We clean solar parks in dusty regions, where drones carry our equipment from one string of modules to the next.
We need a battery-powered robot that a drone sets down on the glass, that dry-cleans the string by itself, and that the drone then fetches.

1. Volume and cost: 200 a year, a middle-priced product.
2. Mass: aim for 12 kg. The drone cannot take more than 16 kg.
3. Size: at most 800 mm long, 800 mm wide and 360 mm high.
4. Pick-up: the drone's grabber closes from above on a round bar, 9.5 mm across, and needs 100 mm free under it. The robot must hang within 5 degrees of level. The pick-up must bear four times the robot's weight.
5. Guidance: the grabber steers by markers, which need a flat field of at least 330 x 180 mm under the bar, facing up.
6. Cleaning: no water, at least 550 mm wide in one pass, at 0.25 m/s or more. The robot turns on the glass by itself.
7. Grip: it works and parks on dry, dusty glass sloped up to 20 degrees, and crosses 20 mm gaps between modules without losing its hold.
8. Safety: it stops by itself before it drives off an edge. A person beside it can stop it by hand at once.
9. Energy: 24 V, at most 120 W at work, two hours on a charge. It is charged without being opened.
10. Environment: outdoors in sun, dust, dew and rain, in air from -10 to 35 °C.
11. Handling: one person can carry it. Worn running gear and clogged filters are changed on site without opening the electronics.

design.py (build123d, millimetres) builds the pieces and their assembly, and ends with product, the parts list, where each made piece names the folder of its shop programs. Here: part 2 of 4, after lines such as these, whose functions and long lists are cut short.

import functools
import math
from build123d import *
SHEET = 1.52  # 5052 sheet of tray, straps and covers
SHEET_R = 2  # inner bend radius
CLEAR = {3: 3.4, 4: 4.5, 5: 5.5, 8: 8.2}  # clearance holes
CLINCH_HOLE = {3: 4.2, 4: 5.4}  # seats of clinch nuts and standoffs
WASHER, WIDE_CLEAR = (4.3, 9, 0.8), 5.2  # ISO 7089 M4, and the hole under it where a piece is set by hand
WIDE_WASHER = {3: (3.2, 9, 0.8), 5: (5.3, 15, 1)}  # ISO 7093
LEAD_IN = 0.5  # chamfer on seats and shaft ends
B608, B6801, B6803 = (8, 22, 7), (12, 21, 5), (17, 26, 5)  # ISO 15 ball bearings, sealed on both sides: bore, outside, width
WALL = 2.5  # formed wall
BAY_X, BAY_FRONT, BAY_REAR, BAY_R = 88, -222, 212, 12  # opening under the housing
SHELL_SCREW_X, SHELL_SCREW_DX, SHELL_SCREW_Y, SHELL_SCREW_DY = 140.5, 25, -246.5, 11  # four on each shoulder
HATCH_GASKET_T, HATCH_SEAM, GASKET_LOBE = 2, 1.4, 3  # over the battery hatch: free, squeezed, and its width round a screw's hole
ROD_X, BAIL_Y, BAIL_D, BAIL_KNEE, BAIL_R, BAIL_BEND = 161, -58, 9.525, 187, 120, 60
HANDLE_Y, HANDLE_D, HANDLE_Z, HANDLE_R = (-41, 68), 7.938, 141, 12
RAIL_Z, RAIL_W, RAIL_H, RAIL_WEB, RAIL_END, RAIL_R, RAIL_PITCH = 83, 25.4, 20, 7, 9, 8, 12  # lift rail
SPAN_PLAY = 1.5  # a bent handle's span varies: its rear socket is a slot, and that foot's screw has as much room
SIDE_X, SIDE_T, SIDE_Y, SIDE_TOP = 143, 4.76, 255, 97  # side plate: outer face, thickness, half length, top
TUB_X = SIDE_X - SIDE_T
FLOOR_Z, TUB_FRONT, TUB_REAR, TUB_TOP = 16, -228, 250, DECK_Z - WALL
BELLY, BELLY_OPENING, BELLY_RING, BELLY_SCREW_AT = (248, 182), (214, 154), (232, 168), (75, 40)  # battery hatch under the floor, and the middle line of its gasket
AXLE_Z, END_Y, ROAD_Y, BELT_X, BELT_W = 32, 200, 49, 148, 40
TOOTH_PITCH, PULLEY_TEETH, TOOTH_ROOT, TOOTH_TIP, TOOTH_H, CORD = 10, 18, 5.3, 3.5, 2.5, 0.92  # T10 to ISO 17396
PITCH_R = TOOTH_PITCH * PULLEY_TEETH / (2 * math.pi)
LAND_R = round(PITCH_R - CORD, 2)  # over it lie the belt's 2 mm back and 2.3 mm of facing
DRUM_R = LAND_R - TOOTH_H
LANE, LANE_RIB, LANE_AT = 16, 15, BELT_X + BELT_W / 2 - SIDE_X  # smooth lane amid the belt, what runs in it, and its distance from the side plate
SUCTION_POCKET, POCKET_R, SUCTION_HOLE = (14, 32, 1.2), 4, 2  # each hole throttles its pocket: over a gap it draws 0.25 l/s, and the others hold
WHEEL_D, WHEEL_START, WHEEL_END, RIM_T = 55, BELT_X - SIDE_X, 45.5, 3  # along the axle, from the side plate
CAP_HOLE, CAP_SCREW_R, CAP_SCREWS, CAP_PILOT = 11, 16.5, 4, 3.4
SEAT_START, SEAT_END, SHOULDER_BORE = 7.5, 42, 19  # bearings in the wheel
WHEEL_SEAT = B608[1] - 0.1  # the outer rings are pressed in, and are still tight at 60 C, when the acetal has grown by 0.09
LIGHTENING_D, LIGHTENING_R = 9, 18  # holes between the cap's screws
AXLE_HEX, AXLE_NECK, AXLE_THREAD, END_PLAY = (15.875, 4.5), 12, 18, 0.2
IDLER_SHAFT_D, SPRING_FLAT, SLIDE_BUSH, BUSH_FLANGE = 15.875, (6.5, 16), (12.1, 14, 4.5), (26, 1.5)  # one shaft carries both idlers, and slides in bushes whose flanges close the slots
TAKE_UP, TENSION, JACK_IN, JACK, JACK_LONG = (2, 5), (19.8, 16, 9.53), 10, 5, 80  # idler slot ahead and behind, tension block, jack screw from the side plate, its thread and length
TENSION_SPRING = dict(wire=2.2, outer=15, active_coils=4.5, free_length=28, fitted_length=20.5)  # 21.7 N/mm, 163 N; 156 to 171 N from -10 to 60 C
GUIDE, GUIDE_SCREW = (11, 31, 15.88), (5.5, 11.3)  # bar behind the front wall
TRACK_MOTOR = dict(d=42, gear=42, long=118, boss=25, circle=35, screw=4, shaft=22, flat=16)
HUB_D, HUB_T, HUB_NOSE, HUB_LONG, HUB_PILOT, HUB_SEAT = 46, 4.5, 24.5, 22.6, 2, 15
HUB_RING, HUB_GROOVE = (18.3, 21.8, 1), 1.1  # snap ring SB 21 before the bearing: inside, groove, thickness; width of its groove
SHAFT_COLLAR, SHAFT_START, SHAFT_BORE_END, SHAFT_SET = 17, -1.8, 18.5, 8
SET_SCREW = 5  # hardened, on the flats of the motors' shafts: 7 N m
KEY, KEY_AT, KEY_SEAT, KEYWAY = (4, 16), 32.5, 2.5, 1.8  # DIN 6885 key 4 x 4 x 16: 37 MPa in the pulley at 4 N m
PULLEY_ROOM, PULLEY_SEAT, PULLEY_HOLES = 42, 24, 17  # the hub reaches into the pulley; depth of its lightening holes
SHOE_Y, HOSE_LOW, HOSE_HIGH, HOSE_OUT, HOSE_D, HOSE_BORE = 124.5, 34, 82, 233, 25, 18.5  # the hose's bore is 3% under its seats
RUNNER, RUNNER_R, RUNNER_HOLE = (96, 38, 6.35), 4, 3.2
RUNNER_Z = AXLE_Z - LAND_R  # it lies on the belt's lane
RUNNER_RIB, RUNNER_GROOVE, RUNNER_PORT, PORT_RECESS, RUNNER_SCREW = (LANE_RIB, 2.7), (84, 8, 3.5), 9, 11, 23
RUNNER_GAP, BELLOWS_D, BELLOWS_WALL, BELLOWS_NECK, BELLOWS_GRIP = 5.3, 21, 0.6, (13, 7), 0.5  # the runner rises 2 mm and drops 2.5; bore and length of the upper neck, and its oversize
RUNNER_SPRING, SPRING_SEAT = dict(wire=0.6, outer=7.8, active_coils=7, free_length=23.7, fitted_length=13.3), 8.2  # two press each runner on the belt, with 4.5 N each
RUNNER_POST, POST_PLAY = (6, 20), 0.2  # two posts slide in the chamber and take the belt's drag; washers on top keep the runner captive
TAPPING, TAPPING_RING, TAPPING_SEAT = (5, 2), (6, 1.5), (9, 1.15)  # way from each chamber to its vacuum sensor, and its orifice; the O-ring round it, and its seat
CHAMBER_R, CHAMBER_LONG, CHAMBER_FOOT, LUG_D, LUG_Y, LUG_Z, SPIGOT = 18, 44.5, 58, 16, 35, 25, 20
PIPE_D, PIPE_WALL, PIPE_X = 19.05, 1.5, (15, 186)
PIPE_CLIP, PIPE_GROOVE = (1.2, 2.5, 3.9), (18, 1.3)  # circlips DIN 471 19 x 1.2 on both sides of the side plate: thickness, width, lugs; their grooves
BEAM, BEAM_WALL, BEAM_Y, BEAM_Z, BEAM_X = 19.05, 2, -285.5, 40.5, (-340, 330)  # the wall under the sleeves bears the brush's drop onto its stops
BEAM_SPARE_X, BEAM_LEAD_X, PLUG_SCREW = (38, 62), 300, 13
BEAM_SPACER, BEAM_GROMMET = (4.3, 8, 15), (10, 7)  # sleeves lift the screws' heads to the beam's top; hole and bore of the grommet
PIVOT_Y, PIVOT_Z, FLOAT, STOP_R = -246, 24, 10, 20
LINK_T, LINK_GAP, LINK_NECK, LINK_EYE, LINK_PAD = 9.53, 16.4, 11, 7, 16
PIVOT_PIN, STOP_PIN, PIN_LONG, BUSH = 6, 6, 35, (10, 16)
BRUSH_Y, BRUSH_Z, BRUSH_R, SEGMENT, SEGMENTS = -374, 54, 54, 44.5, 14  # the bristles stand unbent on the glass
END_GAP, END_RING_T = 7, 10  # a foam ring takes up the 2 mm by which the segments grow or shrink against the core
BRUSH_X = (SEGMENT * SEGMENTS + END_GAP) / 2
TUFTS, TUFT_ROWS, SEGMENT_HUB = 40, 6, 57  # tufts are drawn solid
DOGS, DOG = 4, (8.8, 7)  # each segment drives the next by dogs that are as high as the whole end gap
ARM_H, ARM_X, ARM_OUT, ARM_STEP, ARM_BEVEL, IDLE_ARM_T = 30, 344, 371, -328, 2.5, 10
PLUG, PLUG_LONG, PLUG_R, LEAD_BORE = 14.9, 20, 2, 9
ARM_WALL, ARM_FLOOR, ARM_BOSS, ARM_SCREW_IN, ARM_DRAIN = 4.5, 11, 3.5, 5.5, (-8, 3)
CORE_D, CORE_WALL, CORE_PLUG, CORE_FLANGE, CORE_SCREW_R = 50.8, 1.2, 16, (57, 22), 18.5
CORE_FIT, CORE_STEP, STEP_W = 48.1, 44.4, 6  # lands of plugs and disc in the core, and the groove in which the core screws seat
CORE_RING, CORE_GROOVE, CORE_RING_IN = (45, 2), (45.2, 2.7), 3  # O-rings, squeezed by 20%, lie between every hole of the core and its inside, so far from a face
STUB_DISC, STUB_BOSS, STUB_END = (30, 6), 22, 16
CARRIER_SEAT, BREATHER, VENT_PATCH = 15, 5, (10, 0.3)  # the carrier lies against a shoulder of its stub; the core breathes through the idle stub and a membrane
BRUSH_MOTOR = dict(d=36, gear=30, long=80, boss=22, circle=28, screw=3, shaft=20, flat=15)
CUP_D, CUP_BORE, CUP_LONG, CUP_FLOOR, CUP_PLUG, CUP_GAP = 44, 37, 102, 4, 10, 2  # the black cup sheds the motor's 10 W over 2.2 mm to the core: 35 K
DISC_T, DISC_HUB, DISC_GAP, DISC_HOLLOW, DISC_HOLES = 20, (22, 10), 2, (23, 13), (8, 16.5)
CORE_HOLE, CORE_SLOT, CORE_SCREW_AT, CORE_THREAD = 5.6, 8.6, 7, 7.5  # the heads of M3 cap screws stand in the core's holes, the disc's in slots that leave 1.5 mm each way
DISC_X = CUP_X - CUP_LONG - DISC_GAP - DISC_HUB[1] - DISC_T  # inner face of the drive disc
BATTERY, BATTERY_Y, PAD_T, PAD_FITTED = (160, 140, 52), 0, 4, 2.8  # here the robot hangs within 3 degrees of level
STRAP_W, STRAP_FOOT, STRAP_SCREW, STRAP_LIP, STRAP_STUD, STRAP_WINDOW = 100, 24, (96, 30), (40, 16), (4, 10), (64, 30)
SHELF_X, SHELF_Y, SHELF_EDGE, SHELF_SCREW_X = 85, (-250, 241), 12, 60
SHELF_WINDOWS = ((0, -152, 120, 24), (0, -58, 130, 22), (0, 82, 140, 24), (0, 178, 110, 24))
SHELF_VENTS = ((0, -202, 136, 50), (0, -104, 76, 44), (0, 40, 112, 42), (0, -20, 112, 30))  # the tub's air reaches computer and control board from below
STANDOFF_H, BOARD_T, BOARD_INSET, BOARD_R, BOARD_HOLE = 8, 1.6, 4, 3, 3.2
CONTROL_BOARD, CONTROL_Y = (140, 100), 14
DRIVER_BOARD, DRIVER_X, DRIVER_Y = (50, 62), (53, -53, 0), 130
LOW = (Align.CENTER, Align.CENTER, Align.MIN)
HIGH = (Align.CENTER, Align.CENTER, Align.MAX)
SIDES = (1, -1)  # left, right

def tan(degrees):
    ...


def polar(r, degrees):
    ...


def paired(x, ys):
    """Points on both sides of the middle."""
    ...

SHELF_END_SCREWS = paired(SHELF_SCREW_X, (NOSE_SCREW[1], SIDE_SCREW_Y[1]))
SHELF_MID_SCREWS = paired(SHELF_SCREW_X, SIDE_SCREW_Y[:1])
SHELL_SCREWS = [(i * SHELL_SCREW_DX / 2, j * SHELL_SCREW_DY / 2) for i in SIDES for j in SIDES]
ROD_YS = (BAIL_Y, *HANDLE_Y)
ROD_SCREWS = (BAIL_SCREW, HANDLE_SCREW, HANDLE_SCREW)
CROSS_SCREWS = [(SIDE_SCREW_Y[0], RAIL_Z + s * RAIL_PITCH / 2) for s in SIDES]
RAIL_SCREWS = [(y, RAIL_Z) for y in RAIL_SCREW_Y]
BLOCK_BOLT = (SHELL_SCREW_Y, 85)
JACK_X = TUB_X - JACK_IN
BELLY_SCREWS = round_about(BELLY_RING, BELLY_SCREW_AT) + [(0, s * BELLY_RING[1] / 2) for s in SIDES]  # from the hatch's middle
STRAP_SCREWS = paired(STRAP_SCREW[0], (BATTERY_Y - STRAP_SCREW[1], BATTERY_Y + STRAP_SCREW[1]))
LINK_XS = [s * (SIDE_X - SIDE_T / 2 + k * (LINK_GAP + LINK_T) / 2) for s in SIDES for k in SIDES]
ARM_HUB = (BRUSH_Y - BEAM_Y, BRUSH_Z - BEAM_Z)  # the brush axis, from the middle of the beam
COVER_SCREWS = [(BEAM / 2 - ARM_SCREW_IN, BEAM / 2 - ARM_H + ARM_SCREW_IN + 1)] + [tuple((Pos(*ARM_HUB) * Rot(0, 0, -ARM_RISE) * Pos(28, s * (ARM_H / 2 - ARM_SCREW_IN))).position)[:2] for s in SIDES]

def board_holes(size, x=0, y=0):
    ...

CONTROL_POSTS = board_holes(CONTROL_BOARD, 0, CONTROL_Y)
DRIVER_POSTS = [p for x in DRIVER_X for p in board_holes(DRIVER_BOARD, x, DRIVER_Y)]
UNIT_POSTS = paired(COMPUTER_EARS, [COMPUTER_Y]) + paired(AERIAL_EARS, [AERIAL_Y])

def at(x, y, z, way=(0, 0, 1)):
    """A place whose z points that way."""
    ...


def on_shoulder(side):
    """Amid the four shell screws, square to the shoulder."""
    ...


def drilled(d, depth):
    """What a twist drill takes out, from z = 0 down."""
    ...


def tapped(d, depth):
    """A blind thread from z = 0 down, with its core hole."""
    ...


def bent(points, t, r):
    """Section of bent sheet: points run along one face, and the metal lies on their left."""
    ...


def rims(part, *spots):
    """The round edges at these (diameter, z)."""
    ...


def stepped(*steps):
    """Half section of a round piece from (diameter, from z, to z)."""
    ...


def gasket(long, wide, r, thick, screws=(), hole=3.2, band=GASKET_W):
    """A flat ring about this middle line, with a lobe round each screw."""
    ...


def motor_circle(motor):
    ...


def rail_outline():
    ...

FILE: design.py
RAIL_SOCKETS = [(ROD_X - SIDE_X, y, 9.6 if y == BAIL_Y else 8) for y in ROD_YS]  # x, y, diameter


def rear_socket():
    x, y, d = RAIL_SOCKETS[-1]
    with BuildSketch() as slot:
        with Locations((x, y)):
            SlotCenterToCenter(SPAN_PLAY, d, rotation=90)
    return slot.sketch


def rail_holes():
    """(y, z, diameter, length) of the cross holes."""
    screws = [(y, z - RAIL_Z, CLEAR[4], long) for spots, long in ((RAIL_SCREWS, RAIL_W), (CROSS_SCREWS, RAIL_WEB)) for y, z in spots]
    return screws + [(y, 0, CLEAR[d] + SPAN_PLAY * (y == HANDLE_Y[1]), RAIL_W) for y, d in zip(ROD_YS, ROD_SCREWS)]


def make_lift_rail():
    """Its back lies on x = 0. The feet end flush with its underside: turned over, it serves the other side."""
    with BuildPart() as rail:
        extrude(rail_outline(), RAIL_H / 2, both=True)
        extrude(rear_socket(), RAIL_H / 2, both=True, mode=Mode.SUBTRACT)
        for x, y, d in RAIL_SOCKETS[:-1]:
            with Locations([at(x, y, s * RAIL_H / 2, (0, 0, s)) for s in SIDES]):
                CounterSinkHole(d / 2, d / 2 + LEAD_IN, RAIL_H / 2, 90)
        for y, z, d, long in rail_holes():
            with Locations(at(0, y, z, (1, 0, 0))):
                Cylinder(d / 2, long, align=LOW, mode=Mode.SUBTRACT)
    return rail.part


SHELL_BLOCK, SHELL_CHEEKS = (36, 20, 9), 17
PLATE_IN_BLOCK = (on_shoulder(1) * Pos(0, 0, -WALL)).inverse() * Pos(SIDE_X - SIDE_T / 2, SHELL_SCREW_Y, SIDE_TOP)


def make_shell_block():
    """Rides on the side plate under the shoulder. Its top lies on z = 0."""
    drop = SIDE_TOP - BLOCK_BOLT[1]
    with BuildPart() as block:
        Box(*SHELL_BLOCK, align=HIGH)
        with Locations(PLATE_IN_BLOCK):
            Box(SHELL_CHEEKS, SHELL_BLOCK[1], drop + 6, align=HIGH)
        with Locations(PLATE_IN_BLOCK * Pos(0, 0, 0.15)):
            Box(SIDE_T + 0.3, SHELL_BLOCK[1], drop + 7, align=HIGH, mode=Mode.SUBTRACT)
        with Locations(PLATE_IN_BLOCK * at(0, 0, -drop, (1, 0, 0))):
            Cylinder(CLEAR[4] / 2, SHELL_CHEEKS, mode=Mode.SUBTRACT)
        with Locations(SHELL_SCREWS):
            Cylinder(5 / 2, SHELL_BLOCK[2], align=HIGH, mode=Mode.SUBTRACT)
    return block.part


BELLY_Z = FLOOR_Z - 2 * SHEET - HATCH_SEAM
BATTERY_Z = BELLY_Z + SHEET + PAD_FITTED
STRAP_TOP = BATTERY_Z + BATTERY[2] + PAD_FITTED  # both pads are squeezed by 30%
STRAP_LEG, STRAP_END = (size / 2 + 1 for size in BATTERY[:2])


def make_battery_hatch():
    """Drops out of the floor with the battery on it."""
    with BuildPart() as hatch:
        with BuildSketch():
            RectangleRounded(*BELLY, 10)
            for spots, d in ((BELLY_SCREWS, CLEAR[3] + 0.4), ([(x, y - BATTERY_Y) for x, y in STRAP_SCREWS], STRAP_STUD[0])):
                with Locations(spots):
                    Circle(d / 2, mode=Mode.SUBTRACT)
        extrude(amount=SHEET)
    return hatch.part


def make_belly_gasket():
    return gasket(*BELLY_RING, 6, HATCH_GASKET_T, BELLY_SCREWS)


def make_battery_strap():
    """Its legs and lips box the battery in, and its feet are nutted flat on the hatch."""
    foot, lip = BELLY_Z + SHEET, STRAP_TOP - STRAP_LIP[1]
    half = [(STRAP_LEG, STRAP_TOP), (STRAP_LEG, foot), (STRAP_LEG + STRAP_FOOT, foot)]
    with BuildPart() as strap:
        with BuildSketch(Plane.XZ):
            add(bent([*[(-x, z) for x, z in half[::-1]], *half], SHEET, SHEET_R))
        extrude(amount=STRAP_W / 2, both=True)
        with BuildSketch(Plane.YZ):
            add(bent([(-STRAP_END, lip), (-STRAP_END, STRAP_TOP), (STRAP_END, STRAP_TOP), (STRAP_END, lip)], SHEET, SHEET_R))
        extrude(amount=STRAP_LIP[0] / 2, both=True)
        with BuildSketch(Plane.XY.offset(foot)):
            with Locations([(x, y - BATTERY_Y) for x, y in STRAP_SCREWS]):
                Circle(WIDE_CLEAR / 2)
        extrude(amount=SHEET, mode=Mode.SUBTRACT)
        with BuildSketch(Plane.XY.offset(STRAP_TOP)):
            with GridLocations(BATTERY[0] / 2 - 8, 1, 2, 1):
                RectangleRounded(BATTERY[0] / 2 - 24, STRAP_W - 40, 8)
        extrude(amount=SHEET, mode=Mode.SUBTRACT)
        with BuildSketch(Plane.YZ):  # the fan's air passes through the legs
            with Locations((0, (foot + STRAP_TOP) / 2)):
                RectangleRounded(*STRAP_WINDOW, 8)
        extrude(amount=STRAP_LEG + SHEET + 1, both=True, mode=Mode.SUBTRACT)
    return strap.part


def make_battery_pad():
    with BuildPart() as pad:
        with BuildSketch():
            RectangleRounded(BATTERY[0] - 10, STRAP_W, 5)
        extrude(amount=PAD_T)
    return pad.part


def make_shelf():
    """Carries the boards over the deck's opening. Its underside lies on z = 0."""
    with BuildPart() as shelf:
        with BuildSketch(Plane.XZ.offset(-sum(SHELF_Y) / 2)):
            add(bent([(-SHELF_X, SHELF_EDGE), (-SHELF_X, 0), (SHELF_X, 0), (SHELF_X, SHELF_EDGE)], SHEET, SHEET_R))
        extrude(amount=(SHELF_Y[1] - SHELF_Y[0]) / 2, both=True)
        with BuildSketch():
            for spots, d in ((SHELF_END_SCREWS + SHELF_MID_SCREWS, CLEAR[3] + 0.4), (CONTROL_POSTS + DRIVER_POSTS + UNIT_POSTS, CLINCH_HOLE[3])):
                with Locations(spots):
                    Circle(d / 2)
            for x, y, w, h in SHELF_WINDOWS:
                with Locations((x, y)):
                    SlotOverall(w, h)
            for x, y, w, h in SHELF_VENTS:
                with Locations((x, y)):
                    RectangleRounded(w, h, BAY_R)
        extrude(amount=SHEET, mode=Mode.SUBTRACT)
    return shelf.part


def board(size):
    with BuildPart() as pcb:
        with BuildSketch():
            RectangleRounded(*size, BOARD_R)
            with Locations(board_holes(size)):
                Circle(BOARD_HOLE / 2, mode=Mode.SUBTRACT)
        extrude(amount=BOARD_T)
    return pcb.part


def make_control_board():
    return board(CONTROL_BOARD)


def make_driver_board():
    return board(DRIVER_BOARD)


# ================================================================ tracks
CAP_SPOTS = [polar(CAP_SCREW_R, 45 + 360 / CAP_SCREWS * k) for k in range(CAP_SCREWS)]
LIGHTENING = [polar(LIGHTENING_R, 360 / CAP_SCREWS * k) for k in range(CAP_SCREWS)]
CAP_THREAD = 8.5


def wheel_blank():
    """Its rib rolls in the belt's smooth lane, so that it guides the belt and does not drop between the teeth"""
    rib = (LANE_AT - LANE_RIB / 2, LANE_AT + LANE_RIB / 2)
    with BuildPart() as wheel:
        revolve(stepped((2 * LAND_R, *rib), (2 * DRUM_R, WHEEL_START, WHEEL_END)))
        revolve(stepped((SHOULDER_BORE, WHEEL_START, SEAT_START), (WHEEL_SEAT, SEAT_START, WHEEL_END)), mode=Mode.SUBTRACT)
        chamfer(rims(wheel, (WHEEL_SEAT, WHEEL_END), (2 * DRUM_R, WHEEL_END), (2 * DRUM_R, WHEEL_START), *[(2 * LAND_R, z) for z in rib]), LEAD_IN)
    return wheel.part


def make_wheel():
    with BuildPart() as wheel:
        add(wheel_blank())
        with Locations([(x, y, WHEEL_END) for x, y in CAP_SPOTS]):
            add(tapped(3, CAP_THREAD), mode=Mode.SUBTRACT)
        with Locations([(x, y, WHEEL_END) for x, y in LIGHTENING]):
            Hole(LIGHTENING_D / 2)
    return wheel.part


CAP_SINK = 6.8  # countersink for ISO 10642 M3


def wheel_cap_blank():
    with BuildPart() as cap:
        revolve(stepped((WHEEL_D, 0, RIM_T), (WHEEL_SEAT - 0.1, -CAP_PILOT, 0)))
        revolve(stepped((CAP_HOLE, 0, RIM_T), (SHOULDER_BORE - 1, -CAP_PILOT, 0)), mode=Mode.SUBTRACT)
        chamfer(rims(cap, (WHEEL_D, 0), (WHEEL_D, RIM_T), (WHEEL_SEAT - 0.1, -CAP_PILOT)), LEAD_IN)
    return cap.part


def make_wheel_cap():
    """Outer flange of every wheel. It seats on z = 0."""
    with BuildPart() as cap:
        add(wheel_cap_blank())
        with Locations([(x, y, RIM_T) for x, y in CAP_SPOTS]):
            CounterSinkHole(CLEAR[3] / 2, CAP_SINK / 2, counter_sink_angle=90)
    return cap.part


def spacer(bore, outside, long):
    with BuildPart() as ring:
        Cylinder(outside / 2, long, align=LOW)
        chamfer(ring.edges().filter_by(GeomType.CIRCLE), 0.3)
        Cylinder(bore / 2, long, align=LOW, mode=Mode.SUBTRACT)
    return ring.part


def make_wheel_spacer():
    return spacer(SHOULDER_BORE, WHEEL_SEAT - 0.1, SEAT_END - SEAT_START - 2 * B608[2])


SHAFT_NECK, HUB_SPACER_BORE, HUB_SEAT_END = 14.5, 12.1, HUB_SEAT + B6801[2]


def make_hub_spacer():
    """Through it the end screw clamps the pulley and the bearing's inner ring against the shaft's neck."""
    return spacer(HUB_SPACER_BORE, SHAFT_NECK, PULLEY_SEAT - HUB_SEAT_END)


AXLE_END, END_THREAD, JOURNAL_FIT, AXLE_CORNERS = SEAT_END + END_PLAY, 12.5, 0.01, 18.4


def axle_blank():
    with BuildPart() as axle:
        revolve(stepped((8, -AXLE_THREAD, 0), (AXLE_CORNERS, 0, AXLE_HEX[1]), (AXLE_NECK, 0, SEAT_START), (B608[0] - JOURNAL_FIT, SEAT_START, AXLE_END)))
        chamfer(rims(axle, (B608[0] - JOURNAL_FIT, AXLE_END)), LEAD_IN)
        chamfer(rims(axle, (8, -AXLE_THREAD)), 0.8)
    return axle.part


def make_axle():
    """A thin 16 mm spanner reaches its hexagon from below, between side plate and belt, with the wheel on."""
    with BuildPart() as axle:
        add(axle_blank())
        with BuildSketch():
            RegularPolygon(AXLE_HEX[0] / 2, 6, major_radius=False)
        extrude(amount=AXLE_END, both=True, mode=Mode.INTERSECT)
        with Locations((0, 0, AXLE_END)):
            add(tapped(4, END_THREAD), mode=Mode.SUBTRACT)
    return axle.part


IDLER_SHOULDER, IDLER_END = TUB_X - BUSH_FLANGE[1] - END_PLAY, SIDE_X + AXLE_END
SPRING_Y = -END_Y + SPRING_FLAT[0] + WIDE_WASHER[JACK][2]  # the springs' front end
BLOCK_Y = SPRING_Y + TENSION_SPRING["fitted_length"]


def idler_shaft_blank():
    journal = B608[0] - JOURNAL_FIT
    with BuildPart() as shaft:
        revolve(stepped(*[(d, -z, z) for d, z in ((IDLER_SHAFT_D, IDLER_SHOULDER), (AXLE_NECK, SIDE_X + SEAT_START), (journal, IDLER_END))]))
        chamfer(rims(shaft, *[(d, s * z) for d, z in ((journal, IDLER_END), (AXLE_NECK, SIDE_X + SEAT_START)) for s in SIDES]), LEAD_IN)
    return shaft.part


def idler_flats():
    """(from z, to z, distance under the axis) of the springs' seats."""
    return [(s * JACK_X - SPRING_FLAT[1] / 2, s * JACK_X + SPRING_FLAT[1] / 2, SPRING_FLAT[0]) for s in SIDES]


def make_idler_shaft():
    """The two belts' moments meet in it, so that it slides without cocking. The jack screws pass through it and keep it from turning."""
    with BuildPart() as shaft:
        add(stub(idler_shaft_blank(), idler_flats()))
        with Locations([at(0, 0, s * JACK_X, (0, 1, 0)) for s in SIDES]):
            Cylinder(CLEAR[JACK] / 2, IDLER_SHAFT_D + 1, mode=Mode.SUBTRACT)
        with Locations([at(0, 0, s * IDLER_END, (0, 0, s)) for s in SIDES]):
            add(tapped(4, END_THREAD), mode=Mode.SUBTRACT)
    return shaft.part


def make_slide_bush():
    """Its flange lies against the side plate at z = 0."""
    bore, outside, long = SLIDE_BUSH
    with BuildPart() as bush:
        revolve(stepped((BUSH_FLANGE[0], -BUSH_FLANGE[1], 0), (outside, 0, long)))
        chamfer(rims(bush, (outside, long)), 0.3)
        Cylinder(bore / 2, 2 * long, mode=Mode.SUBTRACT)
    return bush.part


def tension_blank():
    with BuildSketch() as blank:
        RectangleRounded(*TENSION[:2], 2)
    return blank.sketch


def make_tension_block():
    """The jack screw's nut, kept from turning by the side plate. A spanner from below draws it on to the sleeve, and backs off 5/8 of a turn: 80 N in each run of the belt."""
    with BuildPart() as block:
        extrude(tension_blank(), TENSION[2])
        Cylinder(JACK / 2, TENSION[2], align=LOW, mode=Mode.SUBTRACT)
    return block.part


def coil(spring):
    """A coil spring, as a tube of its fitted length."""
    return make_ring(spring["outer"] - 2 * spring["wire"], spring["outer"], spring["fitted_length"])


def make_tension_spring():
    return coil(TENSION_SPRING)


def guide_blank():
    with BuildSketch() as blank:
        RectangleRounded(*GUIDE[:2], 2, align=(Align.MIN, Align.CENTER))
    return blank.sketch


GUIDE_HOLES = [(GUIDE_SCREW[0], s * GUIDE_SCREW[1]) for s in SIDES]


def make_tension_guide():
    """Backs the tub's wall under the jack screw, guides it, and leads its pull into the side plate."""
    with BuildPart() as guide:
        extrude(guide_blank(), GUIDE[2])
        with Locations(GUIDE_HOLES):
            Cylinder(4 / 2, GUIDE[2], align=LOW, mode=Mode.SUBTRACT)
        with Locations(at(0, 0, JACK_IN, (-1, 0, 0))):
            Cylinder(CLEAR[JACK] / 2, GUIDE[0], align=HIGH, mode=Mode.SUBTRACT)
    return guide.part


HUB_SINK, HUB_PILOT_D = 9, TRACK_MOTOR["boss"] - 0.02  # countersink for ISO 10642 M4; pilot in the side plate's reamed seat


def drive_hub_blank():
    with BuildPart() as hub:
        revolve(stepped((HUB_PILOT_D, -HUB_PILOT, 0), (HUB_D, 0, HUB_T), (HUB_NOSE, 0, HUB_LONG)))
        revolve(stepped((SHOULDER_BORE, -HUB_PILOT, HUB_SEAT), (B6801[1], HUB_SEAT, HUB_LONG)), mode=Mode.SUBTRACT)
        chamfer(rims(hub, (HUB_PILOT_D, -HUB_PILOT), (HUB_NOSE, HUB_LONG), (B6801[1], HUB_LONG)), LEAD_IN)
    return hub.part


def make_drive_hub():
    """Its one bearing lies near the belt's middle and takes pull and side thrust; the gearbox is the shaft's second support, with 40 N."""
    with BuildPart() as hub:
        add(drive_hub_blank())
        revolve(stepped((HUB_RING[1], HUB_SEAT_END, HUB_SEAT_END + HUB_GROOVE)), mode=Mode.SUBTRACT)
        with Locations([(x, y, HUB_T) for x, y in motor_circle(TRACK_MOTOR)]):
            CounterSinkHole(CLEAR[4] / 2, HUB_SINK / 2, counter_sink_angle=90)
        with Locations(at(0, 0, SHAFT_SET, (0, -1, 0))):  # the set screw goes in through this drain, once the shaft lies against its bearing
            Cylinder(CLEAR[SET_SCREW] / 2, HUB_NOSE, align=LOW, mode=Mode.SUBTRACT)
    return hub.part


SHAFT_END = SEAT_END - END_PLAY
KEY_PLACE = Plane((0, B6801[0] / 2 - KEY_SEAT, KEY_AT), x_dir=(0, 0, 1), z_dir=(0, 1, 0))


def drive_shaft_blank():
    journal = B6801[0] - JOURNAL_FIT
    with BuildPart() as shaft:
        revolve(stepped((SHAFT_COLLAR, SHAFT_START, SHAFT_SET + SET_SCREW), (SHAFT_NECK, 0, HUB_SEAT), (journal, 0, SHAFT_END)))
        chamfer(rims(shaft, (SHAFT_COLLAR, SHAFT_START), (journal, SHAFT_END)), LEAD_IN)
    return shaft.part


def make_drive_shaft():
    with BuildPart() as shaft:
        add(drive_shaft_blank())
        with Locations(at(0, 0, SHAFT_START, (0, 0, -1))):
            add(drilled(8, SHAFT_BORE_END - SHAFT_START), mode=Mode.SUBTRACT)
        with Locations((0, 0, SHAFT_END)):
            add(tapped(4, END_THREAD), mode=Mode.SUBTRACT)
        with Locations(at(0, 0, SHAFT_SET, (0, -1, 0))):
            Cylinder(SET_SCREW / 2, SHAFT_COLLAR, align=LOW, mode=Mode.SUBTRACT)
        with BuildSketch(KEY_PLACE):
            SlotOverall(KEY[1], KEY[0])
        extrude(amount=KEY[0], mode=Mode.SUBTRACT)
    return shaft.part


KEYWAY_TO = B6801[0] / 2 + KEYWAY


def pulley_section():
    """Corners of the T10 pulley bar: a gap lies on +y."""
    top, root = LAND_R - 0.05, DRUM_R - 0.1
    gap = [(top, -(TOOTH_ROOT + 1.1) / 2), (root, -(TOOTH_TIP + 0.4) / 2), (root, (TOOTH_TIP + 0.4) / 2), (top, (TOOTH_ROOT + 1.1) / 2)]
    return [polar(r, 90 + 360 * k / PULLEY_TEETH + math.degrees(w / r)) for k in range(PULLEY_TEETH) for r, w in gap]


def pulley_blank():
    with BuildPart() as pulley:
        revolve(stepped((2 * LAND_R, WHEEL_START, WHEEL_END)))
        revolve(stepped((PULLEY_ROOM, WHEEL_START, PULLEY_SEAT), (B6801[0], PULLEY_SEAT, SEAT_END), (WHEEL_SEAT, SEAT_END, WHEEL_END)), mode=Mode.SUBTRACT)
        chamfer(rims(pulley, (PULLEY_ROOM, WHEEL_START), (WHEEL_SEAT, WHEEL_END)), LEAD_IN)
    return pulley.part


def make_pulley():
    with BuildPart() as pulley:
        add(pulley_blank())
        with BuildSketch():
            Polygon(*pulley_section(), align=None)
        extrude(amount=WHEEL_END, mode=Mode.INTERSECT)
        with Locations((0, 0, PULLEY_SEAT)):
            Box(KEY[0], KEYWAY_TO, SEAT_END - PULLEY_SEAT, align=(Align.CENTER, Align.MIN, Align.MIN), mode=Mode.SUBTRACT)
        with Locations([(x, y, WHEEL_END) for x, y in CAP_SPOTS]):
            add(tapped(3, CAP_THREAD), mode=Mode.SUBTRACT)
        with Locations([(x, y, WHEEL_END) for x, y in LIGHTENING]):
            add(drilled(LIGHTENING_D, PULLEY_HOLES), mode=Mode.SUBTRACT)
    return pulley.part


def belt_stations(step, start=0):
    """Places on the line between the end axles, stepped along the belt's pitch line, with y pointing out of the loop."""
    run, turn, places = 2 * END_Y, math.pi * PITCH_R, []
    for k in range(round(2 * (run + turn) / step)):
        half, s = divmod(start + k * step + 1e-9, run + turn)
        place = Pos(s - END_Y, 0) if s < run else Pos(END_Y, 0) * Rot(0, 0, -math.degrees((s - run) / PITCH_R))
        places.append(Rot(0, 0, 180 * half) * place)
    return places


def make_track_belt():
    """Two rows of teeth, and between them a smooth lane whose holes lead to pockets in the grip facing."""
    row = (BELT_W - LANE) / 2
    with BuildPart() as pocket:
        with BuildSketch():
            RectangleRounded(*SUCTION_POCKET[:2], POCKET_R)
        extrude(amount=SUCTION_POCKET[2], both=True)
        Cylinder(SUCTION_HOLE / 2, 2 * (AXLE_Z - DRUM_R))
    with BuildPart() as belt:
        with BuildSketch() as band:
            SlotCenterToCenter(2 * END_Y, 2 * AXLE_Z)
            SlotCenterToCenter(2 * END_Y, 2 * LAND_R, mode=Mode.SUBTRACT)
        extrude(amount=BELT_W)
        with BuildSketch(Plane.XY, Plane.XY.offset(BELT_W - row)):
            with Locations(belt_stations(TOOTH_PITCH)):
                Polygon((-TOOTH_TIP / 2, DRUM_R), (TOOTH_TIP / 2, DRUM_R), (TOOTH_ROOT / 2, LAND_R + 0.05), (-TOOTH_ROOT / 2, LAND_R + 0.05), align=None)
        extrude(amount=row)
        with Locations([p * Pos(0, AXLE_Z, BELT_W / 2) * Rot(90, 0, 0) for p in belt_stations(2 * TOOTH_PITCH, TOOTH_PITCH)]):
            add(pocket.part, mode=Mode.SUBTRACT)
    return belt.part


# ================================================================ suction
RUNNER_TOP = RUNNER_Z + RUNNER[2]

SHOE_Z = RUNNER_TOP + RUNNER_GAP
LUG_SEAT, AIR_BORE, POST_HOLE = 3, 15, RUNNER_POST[0] + 2 * POST_PLAY
MOULD_DRAFT, MOULD_WALL, WING_H, DUCT = 0.6, 2.5, 12.5, 15
CHAMBER_SOLE, CHAMBER_EAVES, DUCT_ROOF = SHOE_Z - HOSE_LOW, CHAMBER_LONG - 5, LANE_AT + DUCT / 2 + MOULD_WALL
LUGS = paired(LUG_Y, [LUG_Z - HOSE_LOW])


def make_runner():
    """Slides in the belt's smooth lane. Its top lies on z = 0 and its rib points up."""
    with BuildPart() as runner:
        with BuildSketch():
            RectangleRounded(*RUNNER[:2], RUNNER_R)
        extrude(amount=RUNNER[2] - RUNNER_RIB[1])
        with BuildSketch():
            SlotOverall(RUNNER[0] - 2, RUNNER_RIB[0])
        extrude(amount=RUNNER[2])
        with BuildSketch(Plane.XY.offset(RUNNER[2])):
            SlotOverall(*RUNNER_GROOVE[:2])
            Circle(PORT_RECESS / 2)
        extrude(amount=-RUNNER_GROOVE[2], mode=Mode.SUBTRACT)
        with BuildSketch():
            Circle(RUNNER_PORT / 2)
            with GridLocations(2 * RUNNER_SCREW, 1, 2, 1):
                Circle(RUNNER_HOLE / 2)
        extrude(amount=RUNNER[2], mode=Mode.SUBTRACT)
    return runner.part


BELLOWS_FOOT, BELLOWS_BORE, BELLOWS_BEAD = RUNNER[2] - RUNNER_GROOVE[2], 7.2, (10.6, 1)


def bellows_halves():
    """Corners (r, z) of its outside and of its inside, from below."""
    low, neck, fold, wall, middle = -BELLOWS_FOOT - BELLOWS_BEAD[1], (DUCT + BELLOWS_GRIP) / 2, BELLOWS_D / 2, BELLOWS_WALL, 0.6 * RUNNER_GAP
    foot, top = (RUNNER_PORT + BELLOWS_GRIP / 2) / 2, RUNNER_GAP + BELLOWS_NECK[1]
    outside = [(foot - 0.3, low), (BELLOWS_BEAD[0] / 2, -BELLOWS_FOOT - 0.3), (BELLOWS_BEAD[0] / 2, -BELLOWS_FOOT), (foot, -BELLOWS_FOOT), (foot, 0), (foot + 1, 0),
               (fold, middle - wall), (fold, middle + wall), (neck, RUNNER_GAP), (neck, top - 1), (neck - LEAD_IN, top)]
    inside = [(BELLOWS_BORE / 2, low), (BELLOWS_BORE / 2, wall), (foot + 0.7, wall), (fold - 1.3 * wall, middle), (BELLOWS_NECK[0] / 2, RUNNER_GAP + 0.2), (BELLOWS_NECK[0] / 2, top)]
    return outside, inside


def turned(corners):
    """What these corners (r, z) enclose round the z axis."""
    with BuildPart() as solid:
        with BuildSketch(Plane.XZ):
            Polygon((0, corners[0][1]), *corners, (0, corners[-1][1]), align=None)
        revolve()
    return solid.part


def make_runner_bellows():
    """Only seals: its bead is buttoned through the runner, whose top lies on z = 0, and its neck is pushed into the chamber. At 10 kPa it lifts the runner with 2 N, the groove holds it down with 6.6."""
    outside, inside = bellows_halves()
    with BuildPart() as bellows:
        add(turned(outside))
        add(turned(inside), mode=Mode.SUBTRACT)
    return bellows.part


def make_runner_spring():
    return coil(RUNNER_SPRING)


def drafted(r, z0, z1):
    """A round whose radius is r at z0, and shrinks toward z1."""
    with BuildPart() as cone:
        with BuildSketch(Plane.XZ):
            Polygon((0, z0), (r, z0), (r - abs(z1 - z0) * tan(MOULD_DRAFT), z1), (0, z1), align=None)
        revolve()
    return cone.part


def chamber_outside():
    lean = CHAMBER_EAVES * tan(MOULD_DRAFT)
    with BuildPart() as body:
        for z, less in ((0, 0), (CHAMBER_EAVES, lean)):  # wings; the sole stays square to the seat
            with BuildSketch(Plane.XY.offset(z)):
                with Locations((0, CHAMBER_SOLE)):
                    Rectangle(CHAMBER_FOOT - 2 * less, WING_H - less, align=(Align.CENTER, Align.MIN))
        loft(ruled=True)
        add(drafted(CHAMBER_R, 0, CHAMBER_EAVES))
        with Locations((0, 0, CHAMBER_EAVES)):
            Cone(CHAMBER_R - lean, HOSE_D / 2 + 1, CHAMBER_LONG - CHAMBER_EAVES, align=LOW)
        with BuildSketch(Plane.XY.offset(DUCT_ROOF)):  # thins the roof of the duct
            with Locations((0, -AIR_BORE / 2 - MOULD_WALL)):
                Rectangle(DUCT, CHAMBER_R, align=(Align.CENTER, Align.MAX))
        extrude(amount=CHAMBER_LONG - DUCT_ROOF, taper=-MOULD_DRAFT, mode=Mode.SUBTRACT)
        with Locations(LUGS):
            add(drafted(LUG_D / 2, 0, CHAMBER_LONG - 1))
        add(drafted(PIPE_D / 2 + 0.15, CHAMBER_LONG, CHAMBER_LONG + SPIGOT))  # the hose is stretched over it
        chamfer(body.edges().group_by(Axis.Z)[-1], LEAD_IN)
    return body.part


def chamber_hollow():
    """Cored out from the seat, round the air way, the duct, the posts' guides and the tapping."""
    wall, roof, under = MOULD_WALL, CHAMBER_LONG - MOULD_WALL, LANE_AT - AIR_BORE / 2 - MOULD_WALL
    inner = CHAMBER_R - wall
    with BuildPart() as hollow:
        with BuildSketch(Plane.XZ):
            Polygon((0, 0), (inner, 0), (inner - CHAMBER_EAVES * tan(MOULD_DRAFT), CHAMBER_EAVES - 1), (HOSE_D / 2, roof), (0, roof), align=None)
        revolve()
        with BuildSketch():
            with Locations((0, CHAMBER_SOLE + WING_H / 2)):
                RectangleRounded(2 * LUG_Y - LUG_D, WING_H - 2 * wall, 1.5)
        extrude(amount=CHAMBER_EAVES - wall, taper=MOULD_DRAFT)
        add(drafted(AIR_BORE / 2 + wall, roof, under), mode=Mode.SUBTRACT)
        for x, bore, y in ((0, DUCT - 0.5, -2), *[(s * RUNNER_SCREW, SPRING_SEAT - 1, 0) for s in SIDES]):  # bosses, round toward the seat
            r, top = bore / 2 + wall, bore / 2 + wall + (roof - LANE_AT) * tan(MOULD_DRAFT)
            with BuildSketch(Plane((x, y, LANE_AT), x_dir=(1, 0, 0), z_dir=(0, -1, 0))):
                Circle(r)
                Polygon((-r, 0), (r, 0), (top, roof - LANE_AT), (-top, roof - LANE_AT), align=None)
            extrude(amount=CHAMBER_R + 5, mode=Mode.SUBTRACT)
        add(drafted(TAPPING[0] / 2 + wall + 0.8, under, 0), mode=Mode.SUBTRACT)
        add([drafted(TAPPING_SEAT[0] / 2, 0, TAPPING_SEAT[1]), drafted(TAPPING[0] / 2, 0, under), drafted(TAPPING[1] / 2, under, under + wall)])
    return hollow.part


def chamber_ducts():
    """What opens in the sole: the duct to the air way, the posts' guides with the springs' seats, and the pockets that thin their bosses."""
    sole = Plane((0, CHAMBER_SOLE, LANE_AT), x_dir=(0, 0, 1), z_dir=(0, 1, 0))
    with BuildPart() as ducts:
        with Locations(sole):
            add(drafted(DUCT / 2, 0, -CHAMBER_SOLE - 3))
        with BuildSketch(sole):
            with Locations([(SPRING_SEAT + 1.2, s * RUNNER_SCREW) for s in SIDES]):
                RectangleRounded(POST_HOLE - 0.5, POST_HOLE, 1.5)
        extrude(amount=WING_H - MOULD_WALL - 0.5, taper=MOULD_DRAFT)
        with Locations([sole.location * Pos(0, s * RUNNER_SCREW) for s in SIDES]):
            add([drafted(POST_HOLE / 2 + 0.1, 0, WING_H), drafted(SPRING_SEAT / 2 + 0.1, 0, RUNNER_SPRING["fitted_length"] - RUNNER_GAP)])
    return ducts.part


def chamber_bores():
    with BuildPart() as bores:
        add(drafted(AIR_BORE / 2, CHAMBER_LONG + SPIGOT, LANE_AT - AIR_BORE / 2))  # air way
        with Locations(LUGS):  # screw wells
            add(drafted(LUG_D / 2 - MOULD_WALL, CHAMBER_LONG - 1, LUG_SEAT))
            Cylinder(CLEAR[4] / 2, LUG_SEAT, align=LOW)
    return bores.part


def make_chamber():
    """Seats on the side plate at z = 0, about the hose's axis."""
    with BuildPart() as chamber:
        add(chamber_outside())
        add([chamber_hollow(), chamber_ducts(), chamber_bores()], mode=Mode.SUBTRACT)
    return chamber.part


PIPE_GROOVES = [x - PIPE_X[0] for x in (TUB_X - PIPE_GROOVE[1], SIDE_X)]  # where each begins


def make_air_pipe():
    with BuildPart() as pipe:
        with BuildSketch():
            Circle(PIPE_D / 2)
            Circle(PIPE_D / 2 - PIPE_WALL, mode=Mode.SUBTRACT)
        extrude(amount=PIPE_X[1] - PIPE_X[0])
        with BuildSketch(*[Plane.XY.offset(z) for z in PIPE_GROOVES]):
            Circle(PIPE_D)
            Circle(PIPE_GROOVE[0] / 2, mode=Mode.SUBTRACT)
        extrude(amount=PIPE_GROOVE[1], mode=Mode.SUBTRACT)
    return pipe.part


# ================================================================ brush unit
LINK_SEAT = (BEAM_Y - PIVOT_Y, BEAM_Z - BEAM / 2 - PIVOT_Z)  # under the middle of the beam, from the pivot
LINK_THREAD = LINK_SEAT[1] + LINK_EYE  # right through


def link_blank():
    front, back, top = LINK_SEAT[0] - LINK_PAD / 2, LINK_SEAT[0] + LINK_PAD / 2, LINK_SEAT[1]
    neck = LINK_NECK - LINK_EYE
    with BuildSketch() as blank:
        Polygon((front, -LINK_EYE), (0, -LINK_EYE), (0, neck), (back, neck), (back, top), (front, top), align=None)
        with Locations((0, STOP_R / 2)):
            SlotCenterToCenter(STOP_R, 2 * LINK_EYE, rotation=90)
        fillet(blank.vertices().filter_by_position(Axis.Y, neck - 0.1, neck + 0.1), 2.5)
        fillet(blank.vertices().sort_by_distance((front, -LINK_EYE))[0], 4)
    return blank.sketch


def make_brush_link():
    """The pivot lies at the origin; x runs to the rear, y up."""
    with BuildPart() as link:
        extrude(link_blank(), LINK_T)
        for y, d in ((0, PIVOT_PIN), (STOP_R, STOP_PIN)):
            with Locations((0, y, LINK_T)):
                Hole(d / 2 - 0.01)
        with Locations(at(*LINK_SEAT, LINK_T / 2, (0, 1, 0))):
            Cylinder(4 / 2, LINK_THREAD, align=HIGH, mode=Mode.SUBTRACT)
    return link.part


def beam_holes():
    """(x, diameter, through both walls)"""
    both = [(x, CLEAR[4], True) for x in LINK_XS + [s * x for x in BEAM_SPARE_X for s in SIDES]]
    return both + [(BEAM_X[0] + PLUG_SCREW, CLEAR[3], False), (BEAM_X[1] - PLUG_SCREW, CLEAR[3], False), (BEAM_LEAD_X, BEAM_GROMMET[0], False)] + [(x, BEAM_SPACER[1] + 0.2, False) for x in LINK_XS]


def make_beam():
    with BuildPart() as beam:
        with BuildSketch(Plane.YZ.offset(BEAM_X[0])):
            Rectangle(BEAM, BEAM)
            Rectangle(BEAM - 2 * BEAM_WALL, BEAM - 2 * BEAM_WALL, mode=Mode.SUBTRACT)
        extrude(amount=BEAM_X[1] - BEAM_X[0])
        for x, d, both in beam_holes():
            with Locations((x, 0, BEAM / 2)):
                Hole(d / 2, BEAM if both else 2 * BEAM_WALL)
    return beam.part


def arm_outline(side, high=ARM_H):
    """Seen from outboard, about the middle of the beam."""
    hub, corners = Vector(side * ARM_HUB[0], ARM_HUB[1]), [Vector(side * BEAM / 2, BEAM / 2 - drop) for drop in (0, high)]
    touch = [hub + (p - hub).normalized().rotate(Axis.Z, way * side * math.degrees(math.acos(ARM_H / 2 / (p - hub).length))) * (ARM_H / 2) for p, way in zip(corners, SIDES)]
    with BuildSketch() as outline:
        with BuildLine():
            Polyline(touch[0], *corners, touch[1])
            ThreePointArc(touch[1], hub - Vector(side * ARM_H / 2, 0), touch[0])
        make_face()
    return outline.sketch


def plug_section():
    with BuildSketch() as section:
        RectangleRounded(PLUG, PLUG, PLUG_R)
    return section.sketch


ARM_LONG, ARM_INNER = ARM_OUT - BEAM_X[1], ARM_X - BEAM_X[1]
COVER_THREAD, PLUG_THREAD, STUB_FLAT, LEAD_AT = 7.5, 7, 7, (0, -1.5)
DRAIN_PLACE = at(ARM_DRAIN[0], BEAM / 2 - ARM_H, ARM_LONG - ARM_FLOOR / 2, (0, -1, 0))  # under the pocket's lowest corner


def arm_pocket():
    with BuildSketch() as pocket:
        add(arm_outline(1))
        offset(amount=-ARM_WALL, kind=Kind.INTERSECTION)
        with Locations(COVER_SCREWS):
            Circle(ARM_BOSS, mode=Mode.SUBTRACT)
        offset(amount=-5)
        offset(amount=5)
    return pocket.sketch


def make_drive_arm():
    """Its shoulder meets the beam's end at z = 0. The lead runs through plug, pocket and stub."""
    with BuildPart() as arm:
        extrude(arm_outline(1), ARM_LONG, dir=(0, 0, 1))
        chamfer(arm.edges().group_by(Axis.Z)[-1], ARM_BEVEL)
        with Locations((ARM_STEP - BEAM_Y, 0, 0)):
            Box(ARM_LONG * 2, ARM_H * 3, ARM_INNER, align=(Align.MAX, Align.CENTER, Align.MIN), mode=Mode.SUBTRACT)
        extrude(plug_section(), -PLUG_LONG)
        chamfer(arm.edges().group_by(Axis.Z)[0], LEAD_IN)
        extrude(Plane.XY.offset(ARM_INNER + ARM_FLOOR) * arm_pocket(), ARM_LONG, dir=(0, 0, 1), mode=Mode.SUBTRACT)
        with Locations((*LEAD_AT, ARM_LONG)):
            Hole(LEAD_BORE / 2)
        with Locations((*ARM_HUB, ARM_LONG)):
            Hole(STUB_END / 2)
        with Locations([(x, y, ARM_LONG) for x, y in COVER_SCREWS]):
            add(tapped(3, COVER_THREAD), mode=Mode.SUBTRACT)
        with Locations(at(0, 0, -PLUG_SCREW, (0, 1, 0))):
            Cylinder(3 / 2, PLUG, align=LOW, mode=Mode.SUBTRACT)
        with Locations(at(*ARM_HUB, ARM_INNER + ARM_FLOOR / 2, (0, -1, 0))):  # set screw on the stub's flat
            Cylinder(4 / 2, ARM_H, align=LOW, mode=Mode.SUBTRACT)
        with Locations(DRAIN_PLACE):
            Cylinder(ARM_DRAIN[1] / 2, ARM_H / 2, align=HIGH, mode=Mode.SUBTRACT)
    return arm.part


def make_arm_cover():
    with BuildPart() as cover:
        with BuildSketch():
            add(arm_outline(1))
            offset(amount=-ARM_BEVEL, kind=Kind.INTERSECTION)
        extrude(amount=SHEET, dir=(0, 0, 1))
        with Locations([(x, y, SHEET) for x, y in COVER_SCREWS]):
            Hole(CLEAR[3] / 2)
    return cover.part


def make_idle_arm():
    """Its shoulder meets the beam's end at z = 0."""
    with BuildPart() as arm:
        extrude(arm_outline(-1, BEAM), IDLE_ARM_T, dir=(0, 0, 1))
        extrude(plug_section(), -PLUG_LONG)
        chamfer(arm.edges().group_by(Axis.Z)[0], LEAD_IN)
        with Locations((-ARM_HUB[0], ARM_HUB[1], IDLE_ARM_T)):
            Hole(STUB_END / 2)
        with Locations(at(0, PLUG / 2, -PLUG_SCREW, (0, 1, 0))):
            add(tapped(3, PLUG_THREAD), mode=Mode.SUBTRACT)
        with Locations(at(-ARM_HUB[0], ARM_HUB[1], IDLE_ARM_T / 2, (0, -1, 0))):  # set screw on the stub's flat
            Cylinder(4 / 2, ARM_H, align=LOW, mode=Mode.SUBTRACT)
    return arm.part


# The stubs are measured outboard from the end of the core.
STUB_JOURNAL, STUB_NECK, STUB_DISC_AT = B6803[0] - JOURNAL_FIT, 19.5, 5
STUB_ARM, IDLE_STUB_ARM = ARM_X - BRUSH_X, -BEAM_X[0] - BRUSH_X
STUB_TIP, IDLE_STUB_TIP = STUB_ARM + ARM_FLOOR - 0.5, IDLE_STUB_ARM + IDLE_ARM_T
STUB_SHOULDER = -CORE_PLUG - CUP_GAP
STUB_INNER, CARRIER_FLAT = STUB_SHOULDER - CUP_PLUG + 1, CARRIER_SEAT / 2 - 1


def stub_blank(inner, arm, tip, lead_in=LEAD_IN):
    with BuildPart() as stub:
        revolve(stepped((STUB_JOURNAL, inner, 0), (STUB_NECK, END_PLAY, STUB_DISC_AT), (STUB_JOURNAL, 0, END_PLAY), (STUB_DISC[0], STUB_DISC_AT, STUB_DISC_AT + STUB_DISC[1]), (STUB_BOSS, STUB_DISC_AT, arm), (STUB_END - 0.03, arm, tip)))
        chamfer(rims(stub, (STUB_JOURNAL, inner)), lead_in)
        chamfer(rims(stub, (STUB_END - 0.03, tip), (STUB_DISC[0], STUB_DISC_AT), (STUB_DISC[0], STUB_DISC_AT + STUB_DISC[1])), LEAD_IN)
    return stub.part


def motor_stub_blank():
    with BuildPart() as stub:
        add(stub_blank(STUB_SHOULDER, STUB_ARM, STUB_TIP, 0.2))
        revolve(stepped((CARRIER_SEAT - JOURNAL_FIT, STUB_INNER, STUB_SHOULDER)))
        chamfer(rims(stub, (CARRIER_SEAT - JOURNAL_FIT, STUB_INNER)), LEAD_IN)
        Cylinder(LEAD_BORE / 2, 3 * STUB_TIP, mode=Mode.SUBTRACT)
    return stub.part


def idle_stub_blank():
    with BuildPart() as stub:
        add(stub_blank(-B6803[2] - 2, IDLE_STUB_ARM, IDLE_STUB_TIP))
        Cylinder(BREATHER / 2, 3 * IDLE_STUB_TIP, mode=Mode.SUBTRACT)
    return stub.part


def stub_flats(arm, tip, motor):
    """(from z, to z, distance under the axis) of the flats for the set screws"""
    return [(arm + 1, tip, STUB_FLAT)] + [(STUB_INNER, STUB_SHOULDER - 1, CARRIER_FLAT)] * motor


def stub(blank, flats):
    with BuildPart() as part:
        add(blank)
        for z0, z1, under in flats:
            with Locations((0, -under, z0)):
                Box(STUB_BOSS, 3, z1 - z0, align=(Align.CENTER, Align.MAX, Align.MIN), mode=Mode.SUBTRACT)
    return part.part


def make_motor_stub():
    return stub(motor_stub_blank(), stub_flats(STUB_ARM, STUB_TIP, True))


def make_idle_stub():
    return stub(idle_stub_blank(), stub_flats(IDLE_STUB_ARM, IDLE_STUB_TIP, False))


CUP_SCREW_AT, CARRIER_BORE, CARRIER_LEAD_IN = CUP_PLUG / 2, CARRIER_SEAT + 0.02, 0.3
CUP_SCREW_WAYS = (30, 150)


def carrier_blank():
    with BuildPart() as carrier:
        Cylinder(CUP_BORE / 2 - 0.03, CUP_PLUG, align=HIGH)
        chamfer(carrier.edges().filter_by(GeomType.CIRCLE), LEAD_IN)
        Cylinder(CARRIER_BORE / 2, CUP_PLUG, align=HIGH, mode=Mode.SUBTRACT)
        chamfer(rims(carrier, (CARRIER_BORE, 0), (CARRIER_BORE, -CUP_PLUG)), CARRIER_LEAD_IN)
    return carrier.part


def make_cup_carrier():
    """Holds the motor cup on the stub. Its outer face lies on z = 0."""
    with BuildPart() as carrier:
        add(carrier_blank())
        with Locations([at(0, 0, -CUP_SCREW_AT, (*polar(1, a), 0)) for a in CUP_SCREW_WAYS]):
            Cylinder(3 / 2, CUP_BORE, align=LOW, mode=Mode.SUBTRACT)
        with Locations(at(0, 0, -CUP_SCREW_AT, (0, -1, 0))):
            Cylinder(4 / 2, CUP_BORE, align=LOW, mode=Mode.SUBTRACT)
    return carrier.part


def motor_cup_blank():
    with BuildPart() as cup:
        Cylinder(CUP_D / 2, CUP_LONG, align=HIGH)
        revolve(stepped((CUP_BORE, CUP_FLOOR - CUP_LONG, 0), (BRUSH_MOTOR["boss"] + 0.1, -CUP_LONG, 0)), mode=Mode.SUBTRACT)
        chamfer(rims(cup, (CUP_BORE, 0), (CUP_D, -CUP_LONG)), LEAD_IN)
    return cup.part


def make_motor_cup():
    """Its mouth lies on z = 0."""
    with BuildPart() as cup:
        add(motor_cup_blank())
        with Locations([(x, y, -CUP_LONG) for x, y in motor_circle(BRUSH_MOTOR)]):
            Cylinder(CLEAR[3] / 2, CUP_FLOOR, align=LOW, mode=Mode.SUBTRACT)
        with Locations([at(0, 0, -CUP_SCREW_AT, (*polar(1, a), 0)) for a in CUP_SCREW_WAYS]):
            Cylinder(CLEAR[3] / 2, CUP_D, align=LOW, mode=Mode.SUBTRACT)
    return cup.part


CORE_HOLE_XS, CORE_SLOT_X = (BRUSH_X - CORE_SCREW_AT, CORE_SCREW_AT - BRUSH_X), DISC_X + DISC_T / 2
CORE_SCREWS = [polar(CORE_SCREW_R, 45 + 90 * k) for k in range(4)]
DISC_LONG, DISC_SET, DISC_WAY = DISC_T + DISC_HUB[1], DISC_T + DISC_HUB[1] / 2, 6
DISC_SHOULDER = DISC_LONG + DISC_GAP + CUP_FLOOR - BRUSH_MOTOR["shaft"]  # the shaft's end lies against it
DISC_RINGS, PLUG_RING = (CORE_RING_IN, DISC_T - CORE_RING_IN), CORE_RING_IN - CORE_PLUG
DISC_VENTS = [polar(DISC_HOLES[1], 45 + 90 * k) for k in range(4)]


def core_screw_seats(z):
    """The heads on these seats end just under the core's skin."""
    return [at(s * CORE_STEP / 2, 0, z, (s, 0, 0)) for s in SIDES]


def core_grooves(screws, rings):
    """The groove for the core screws' heads, and those for the O-rings, about these heights."""
    with BuildPart() as grooves:
        for z, (d, wide) in ((screws, (CORE_STEP, STEP_W)), *[(z, CORE_GROOVE) for z in rings]):
            with Locations((0, 0, z - wide / 2)):
                add(make_ring(d, CORE_D, wide))
    return grooves.part


def drive_disc_blank():
    with BuildPart() as disc:
        revolve(stepped((CORE_FIT, 0, DISC_T), (DISC_HUB[0], 0, DISC_LONG)))
        revolve(stepped((DISC_HOLLOW[0], 0, DISC_HOLLOW[1]), (DISC_WAY, 0, DISC_SHOULDER), (8, DISC_SHOULDER, DISC_LONG)), mode=Mode.SUBTRACT)
        chamfer(rims(disc, (CORE_FIT, 0), (CORE_FIT, DISC_T), (DISC_HUB[0], DISC_LONG), (8, DISC_LONG)), LEAD_IN)
    return disc.part


def make_drive_disc():
    """Its two O-rings shut the core's slots off from the inside. The gearbox holds it still while the core is turned until the holes meet."""
    with BuildPart() as disc:
        add(drive_disc_blank())
        add(core_grooves(DISC_T / 2, DISC_RINGS), mode=Mode.SUBTRACT)
        with Locations(core_screw_seats(DISC_T / 2)):
            add(tapped(3, CORE_THREAD), mode=Mode.SUBTRACT)
        with Locations(at(0, 0, DISC_SET, (0, 1, 0))):
            Cylinder(SET_SCREW / 2, DISC_HUB[0], align=LOW, mode=Mode.SUBTRACT)
        with Locations(DISC_VENTS):
            Cylinder(DISC_HOLES[0] / 2, DISC_T, align=LOW, mode=Mode.SUBTRACT)
    return disc.part


def core_plug_blank():
    with BuildPart() as plug:
        revolve(stepped((CORE_FIT, -CORE_PLUG, 0)))
        revolve(stepped((B6803[1], -B6803[2], 0), (B6803[1] - 3, -CORE_PLUG, 0)), mode=Mode.SUBTRACT)
        chamfer(rims(plug, (CORE_FIT, 0), (CORE_FIT, -CORE_PLUG), (B6803[1], 0)), LEAD_IN)
    return plug.part


def make_core_plug():
    """Its outer face lies on z = 0. Its O-ring lies inboard of the core's holes, and all its threads are blind."""
    with BuildPart() as plug:
        add(core_plug_blank())
        add(core_grooves(-CORE_SCREW_AT, [PLUG_RING]), mode=Mode.SUBTRACT)
        with Locations([Pos(spot) for spot in CORE_SCREWS] + core_screw_seats(-CORE_SCREW_AT)):
            add(tapped(3, CORE_THREAD), mode=Mode.SUBTRACT)
    return plug.part


def dogs(play):
    with BuildSketch() as ring:
        with PolarLocations(SEGMENT_HUB / 2 - 0.6, DOGS):
            Rectangle(6 + 2 * play, DOG[0] + 2 * play)
        if not play:
            Circle(SEGMENT_HUB / 2, mode=Mode.INTERSECT)
    return ring.sketch


def make_core_flange():
    """Holds and drives the brush segments, and shuts the bearing in."""
    with BuildPart() as flange:
        with BuildSketch():
            Circle(CORE_FLANGE[0] / 2)
            Circle(CORE_FLANGE[1] / 2 + 0.5, mode=Mode.SUBTRACT)
            with Locations(CORE_SCREWS):
                Circle(CLEAR[3] / 2, mode=Mode.SUBTRACT)
            add(dogs(0.15), mode=Mode.SUBTRACT)
        extrude(amount=SHEET)
    return flange.part


def make_end_ring():
    return make_ring(CORE_D + 0.2, SEGMENT_HUB, END_RING_T)


CORE_END = BRUSH_X - 0.5


def core_slot():
    with BuildSketch(Plane((0, 0, CORE_SLOT_X), x_dir=(0, 0, 1), z_dir=(1, 0, 0))) as slot:
        SlotOverall(CORE_SLOT, CORE_HOLE)
    return slot.sketch


def make_core():
    """Its holes are deburred inside, since the greased O-rings pass them."""
    with BuildPart() as core:
        with BuildSketch():
            Circle(CORE_D / 2)
            Circle(CORE_D / 2 - CORE_WALL, mode=Mode.SUBTRACT)
        extrude(amount=CORE_END, both=True)
        with Locations([at(0, 0, z, (1, 0, 0)) for z in CORE_HOLE_XS]):
            Cylinder(CORE_HOLE / 2, CORE_D + 1, mode=Mode.SUBTRACT)
        extrude(core_slot(), CORE_D, both=True, mode=Mode.SUBTRACT)
    return core.part


# ================================================================ bought units
def make_brush_segment():
    row, root = SEGMENT / TUFT_ROWS, SEGMENT_HUB / 2 - 0.5
    with BuildPart() as tuft:
        with BuildSketch(Plane.YZ.offset(root)):
            RegularPolygon(1.8, 3)
        with BuildSketch(Plane.YZ.offset(BRUSH_R - 0.15)):
            RegularPolygon(row / 2 + 0.4, 3)
        loft(ruled=True)
    with BuildPart() as segment:
        Cylinder(SEGMENT_HUB / 2, SEGMENT, align=LOW)
        extrude(Plane.XY.offset(SEGMENT) * dogs(0), DOG[1])
        extrude(dogs(0.1), DOG[1] + 0.1, mode=Mode.SUBTRACT)
        Cylinder(CORE_D / 2 + 0.05, 2 * SEGMENT, align=LOW, mode=Mode.SUBTRACT)
        on_dog = [k for k in range(TUFTS) if (k + 1) % (TUFTS // DOGS) < 2]  # the first row's tufts that fall in a notch stand on the dog that fills it
        with Locations([Rot(0, 0, (k + i / 2 + 0.5) * 360 / TUFTS) * Pos(0, 0, (i + 0.5) * row + SEGMENT * (i == 0 and k in on_dog)) for i in range(TUFT_ROWS) for k in range(TUFTS)]):
            add(tuft.part)
    return segment.part


def make_gearmotor(motor):
    """Its face lies on z = 0."""
    with BuildPart() as case:
        revolve(stepped((motor["boss"] - 0.05, 0, 2.5), (motor["d"], -motor["gear"], 0), (motor["d"] - 0.6, 14 - motor["long"], 0), (motor["d"] - 4, -motor["long"], 0)))
        chamfer(rims(case, (motor["d"], 0), (motor["d"] - 4, -motor["long"])), LEAD_IN)
        with Locations(motor_circle(motor)):
            Cylinder(motor["screw"] / 2, 8, align=HIGH, mode=Mode.SUBTRACT)
        Cylinder(8.2 / 2, 16, mode=Mode.SUBTRACT)
    return case.part


def make_motor_shaft(motor):
    with BuildPart() as shaft:
        revolve(stepped((7.98, -8, motor["shaft"])))
        chamfer(rims(shaft, (7.98, motor["shaft"])), 0.4)
        with Locations((0, 3, motor["shaft"])):
            Box(8, 2, motor["flat"], align=(Align.CENTER, Align.MIN, Align.MAX), mode=Mode.SUBTRACT)
    return shaft.part


def make_ring(bore, outside, wide):
    with BuildPart() as ring:
        Cylinder(outside / 2, wide, align=LOW)
        Cylinder(bore / 2, wide, align=LOW, mode=Mode.SUBTRACT)
    return ring.part


def make_bearing(size):
    """Inner and outer ring."""
    bore, outside, wide = size
    split_at = bore + 0.32 * (outside - bore)
    return make_ring(bore, split_at, wide), make_ring(split_at + 0.1, outside, wide)


def make_hub_ring():
    with BuildPart() as ring:
        add(make_ring(*HUB_RING))
        Box(3, HUB_RING[1], HUB_RING[2], align=(Align.CENTER, Align.MIN, Align.MIN), mode=Mode.SUBTRACT)
    return ring.part


def make_pipe_clip():
    """Drawn sprung into its groove, with its gap at -y."""
    (thick, wide, lug), inner = PIPE_CLIP, PIPE_GROOVE[0] / 2
    with BuildPart() as ring:
        with BuildSketch():
            with Locations((0, 0.2 * wide)):
                Circle(inner + 0.8 * wide)
            Rectangle(3 * lug, 2 * inner, align=(Align.CENTER, Align.MAX))
            Circle(inner + lug, mode=Mode.INTERSECT)
            Circle(inner, mode=Mode.SUBTRACT)
            Rectangle(lug, 2 * inner, align=(Align.CENTER, Align.MAX), mode=Mode.SUBTRACT)
            with Locations(paired(lug, [-inner - 1.2])):  # for the pliers
                Circle(1, mode=Mode.SUBTRACT)
        extrude(amount=thick)
    return ring.part


def make_o_ring(bore, cord):
    with BuildPart() as ring:
        Torus((bore + cord) / 2, cord / 2)
    return ring.part
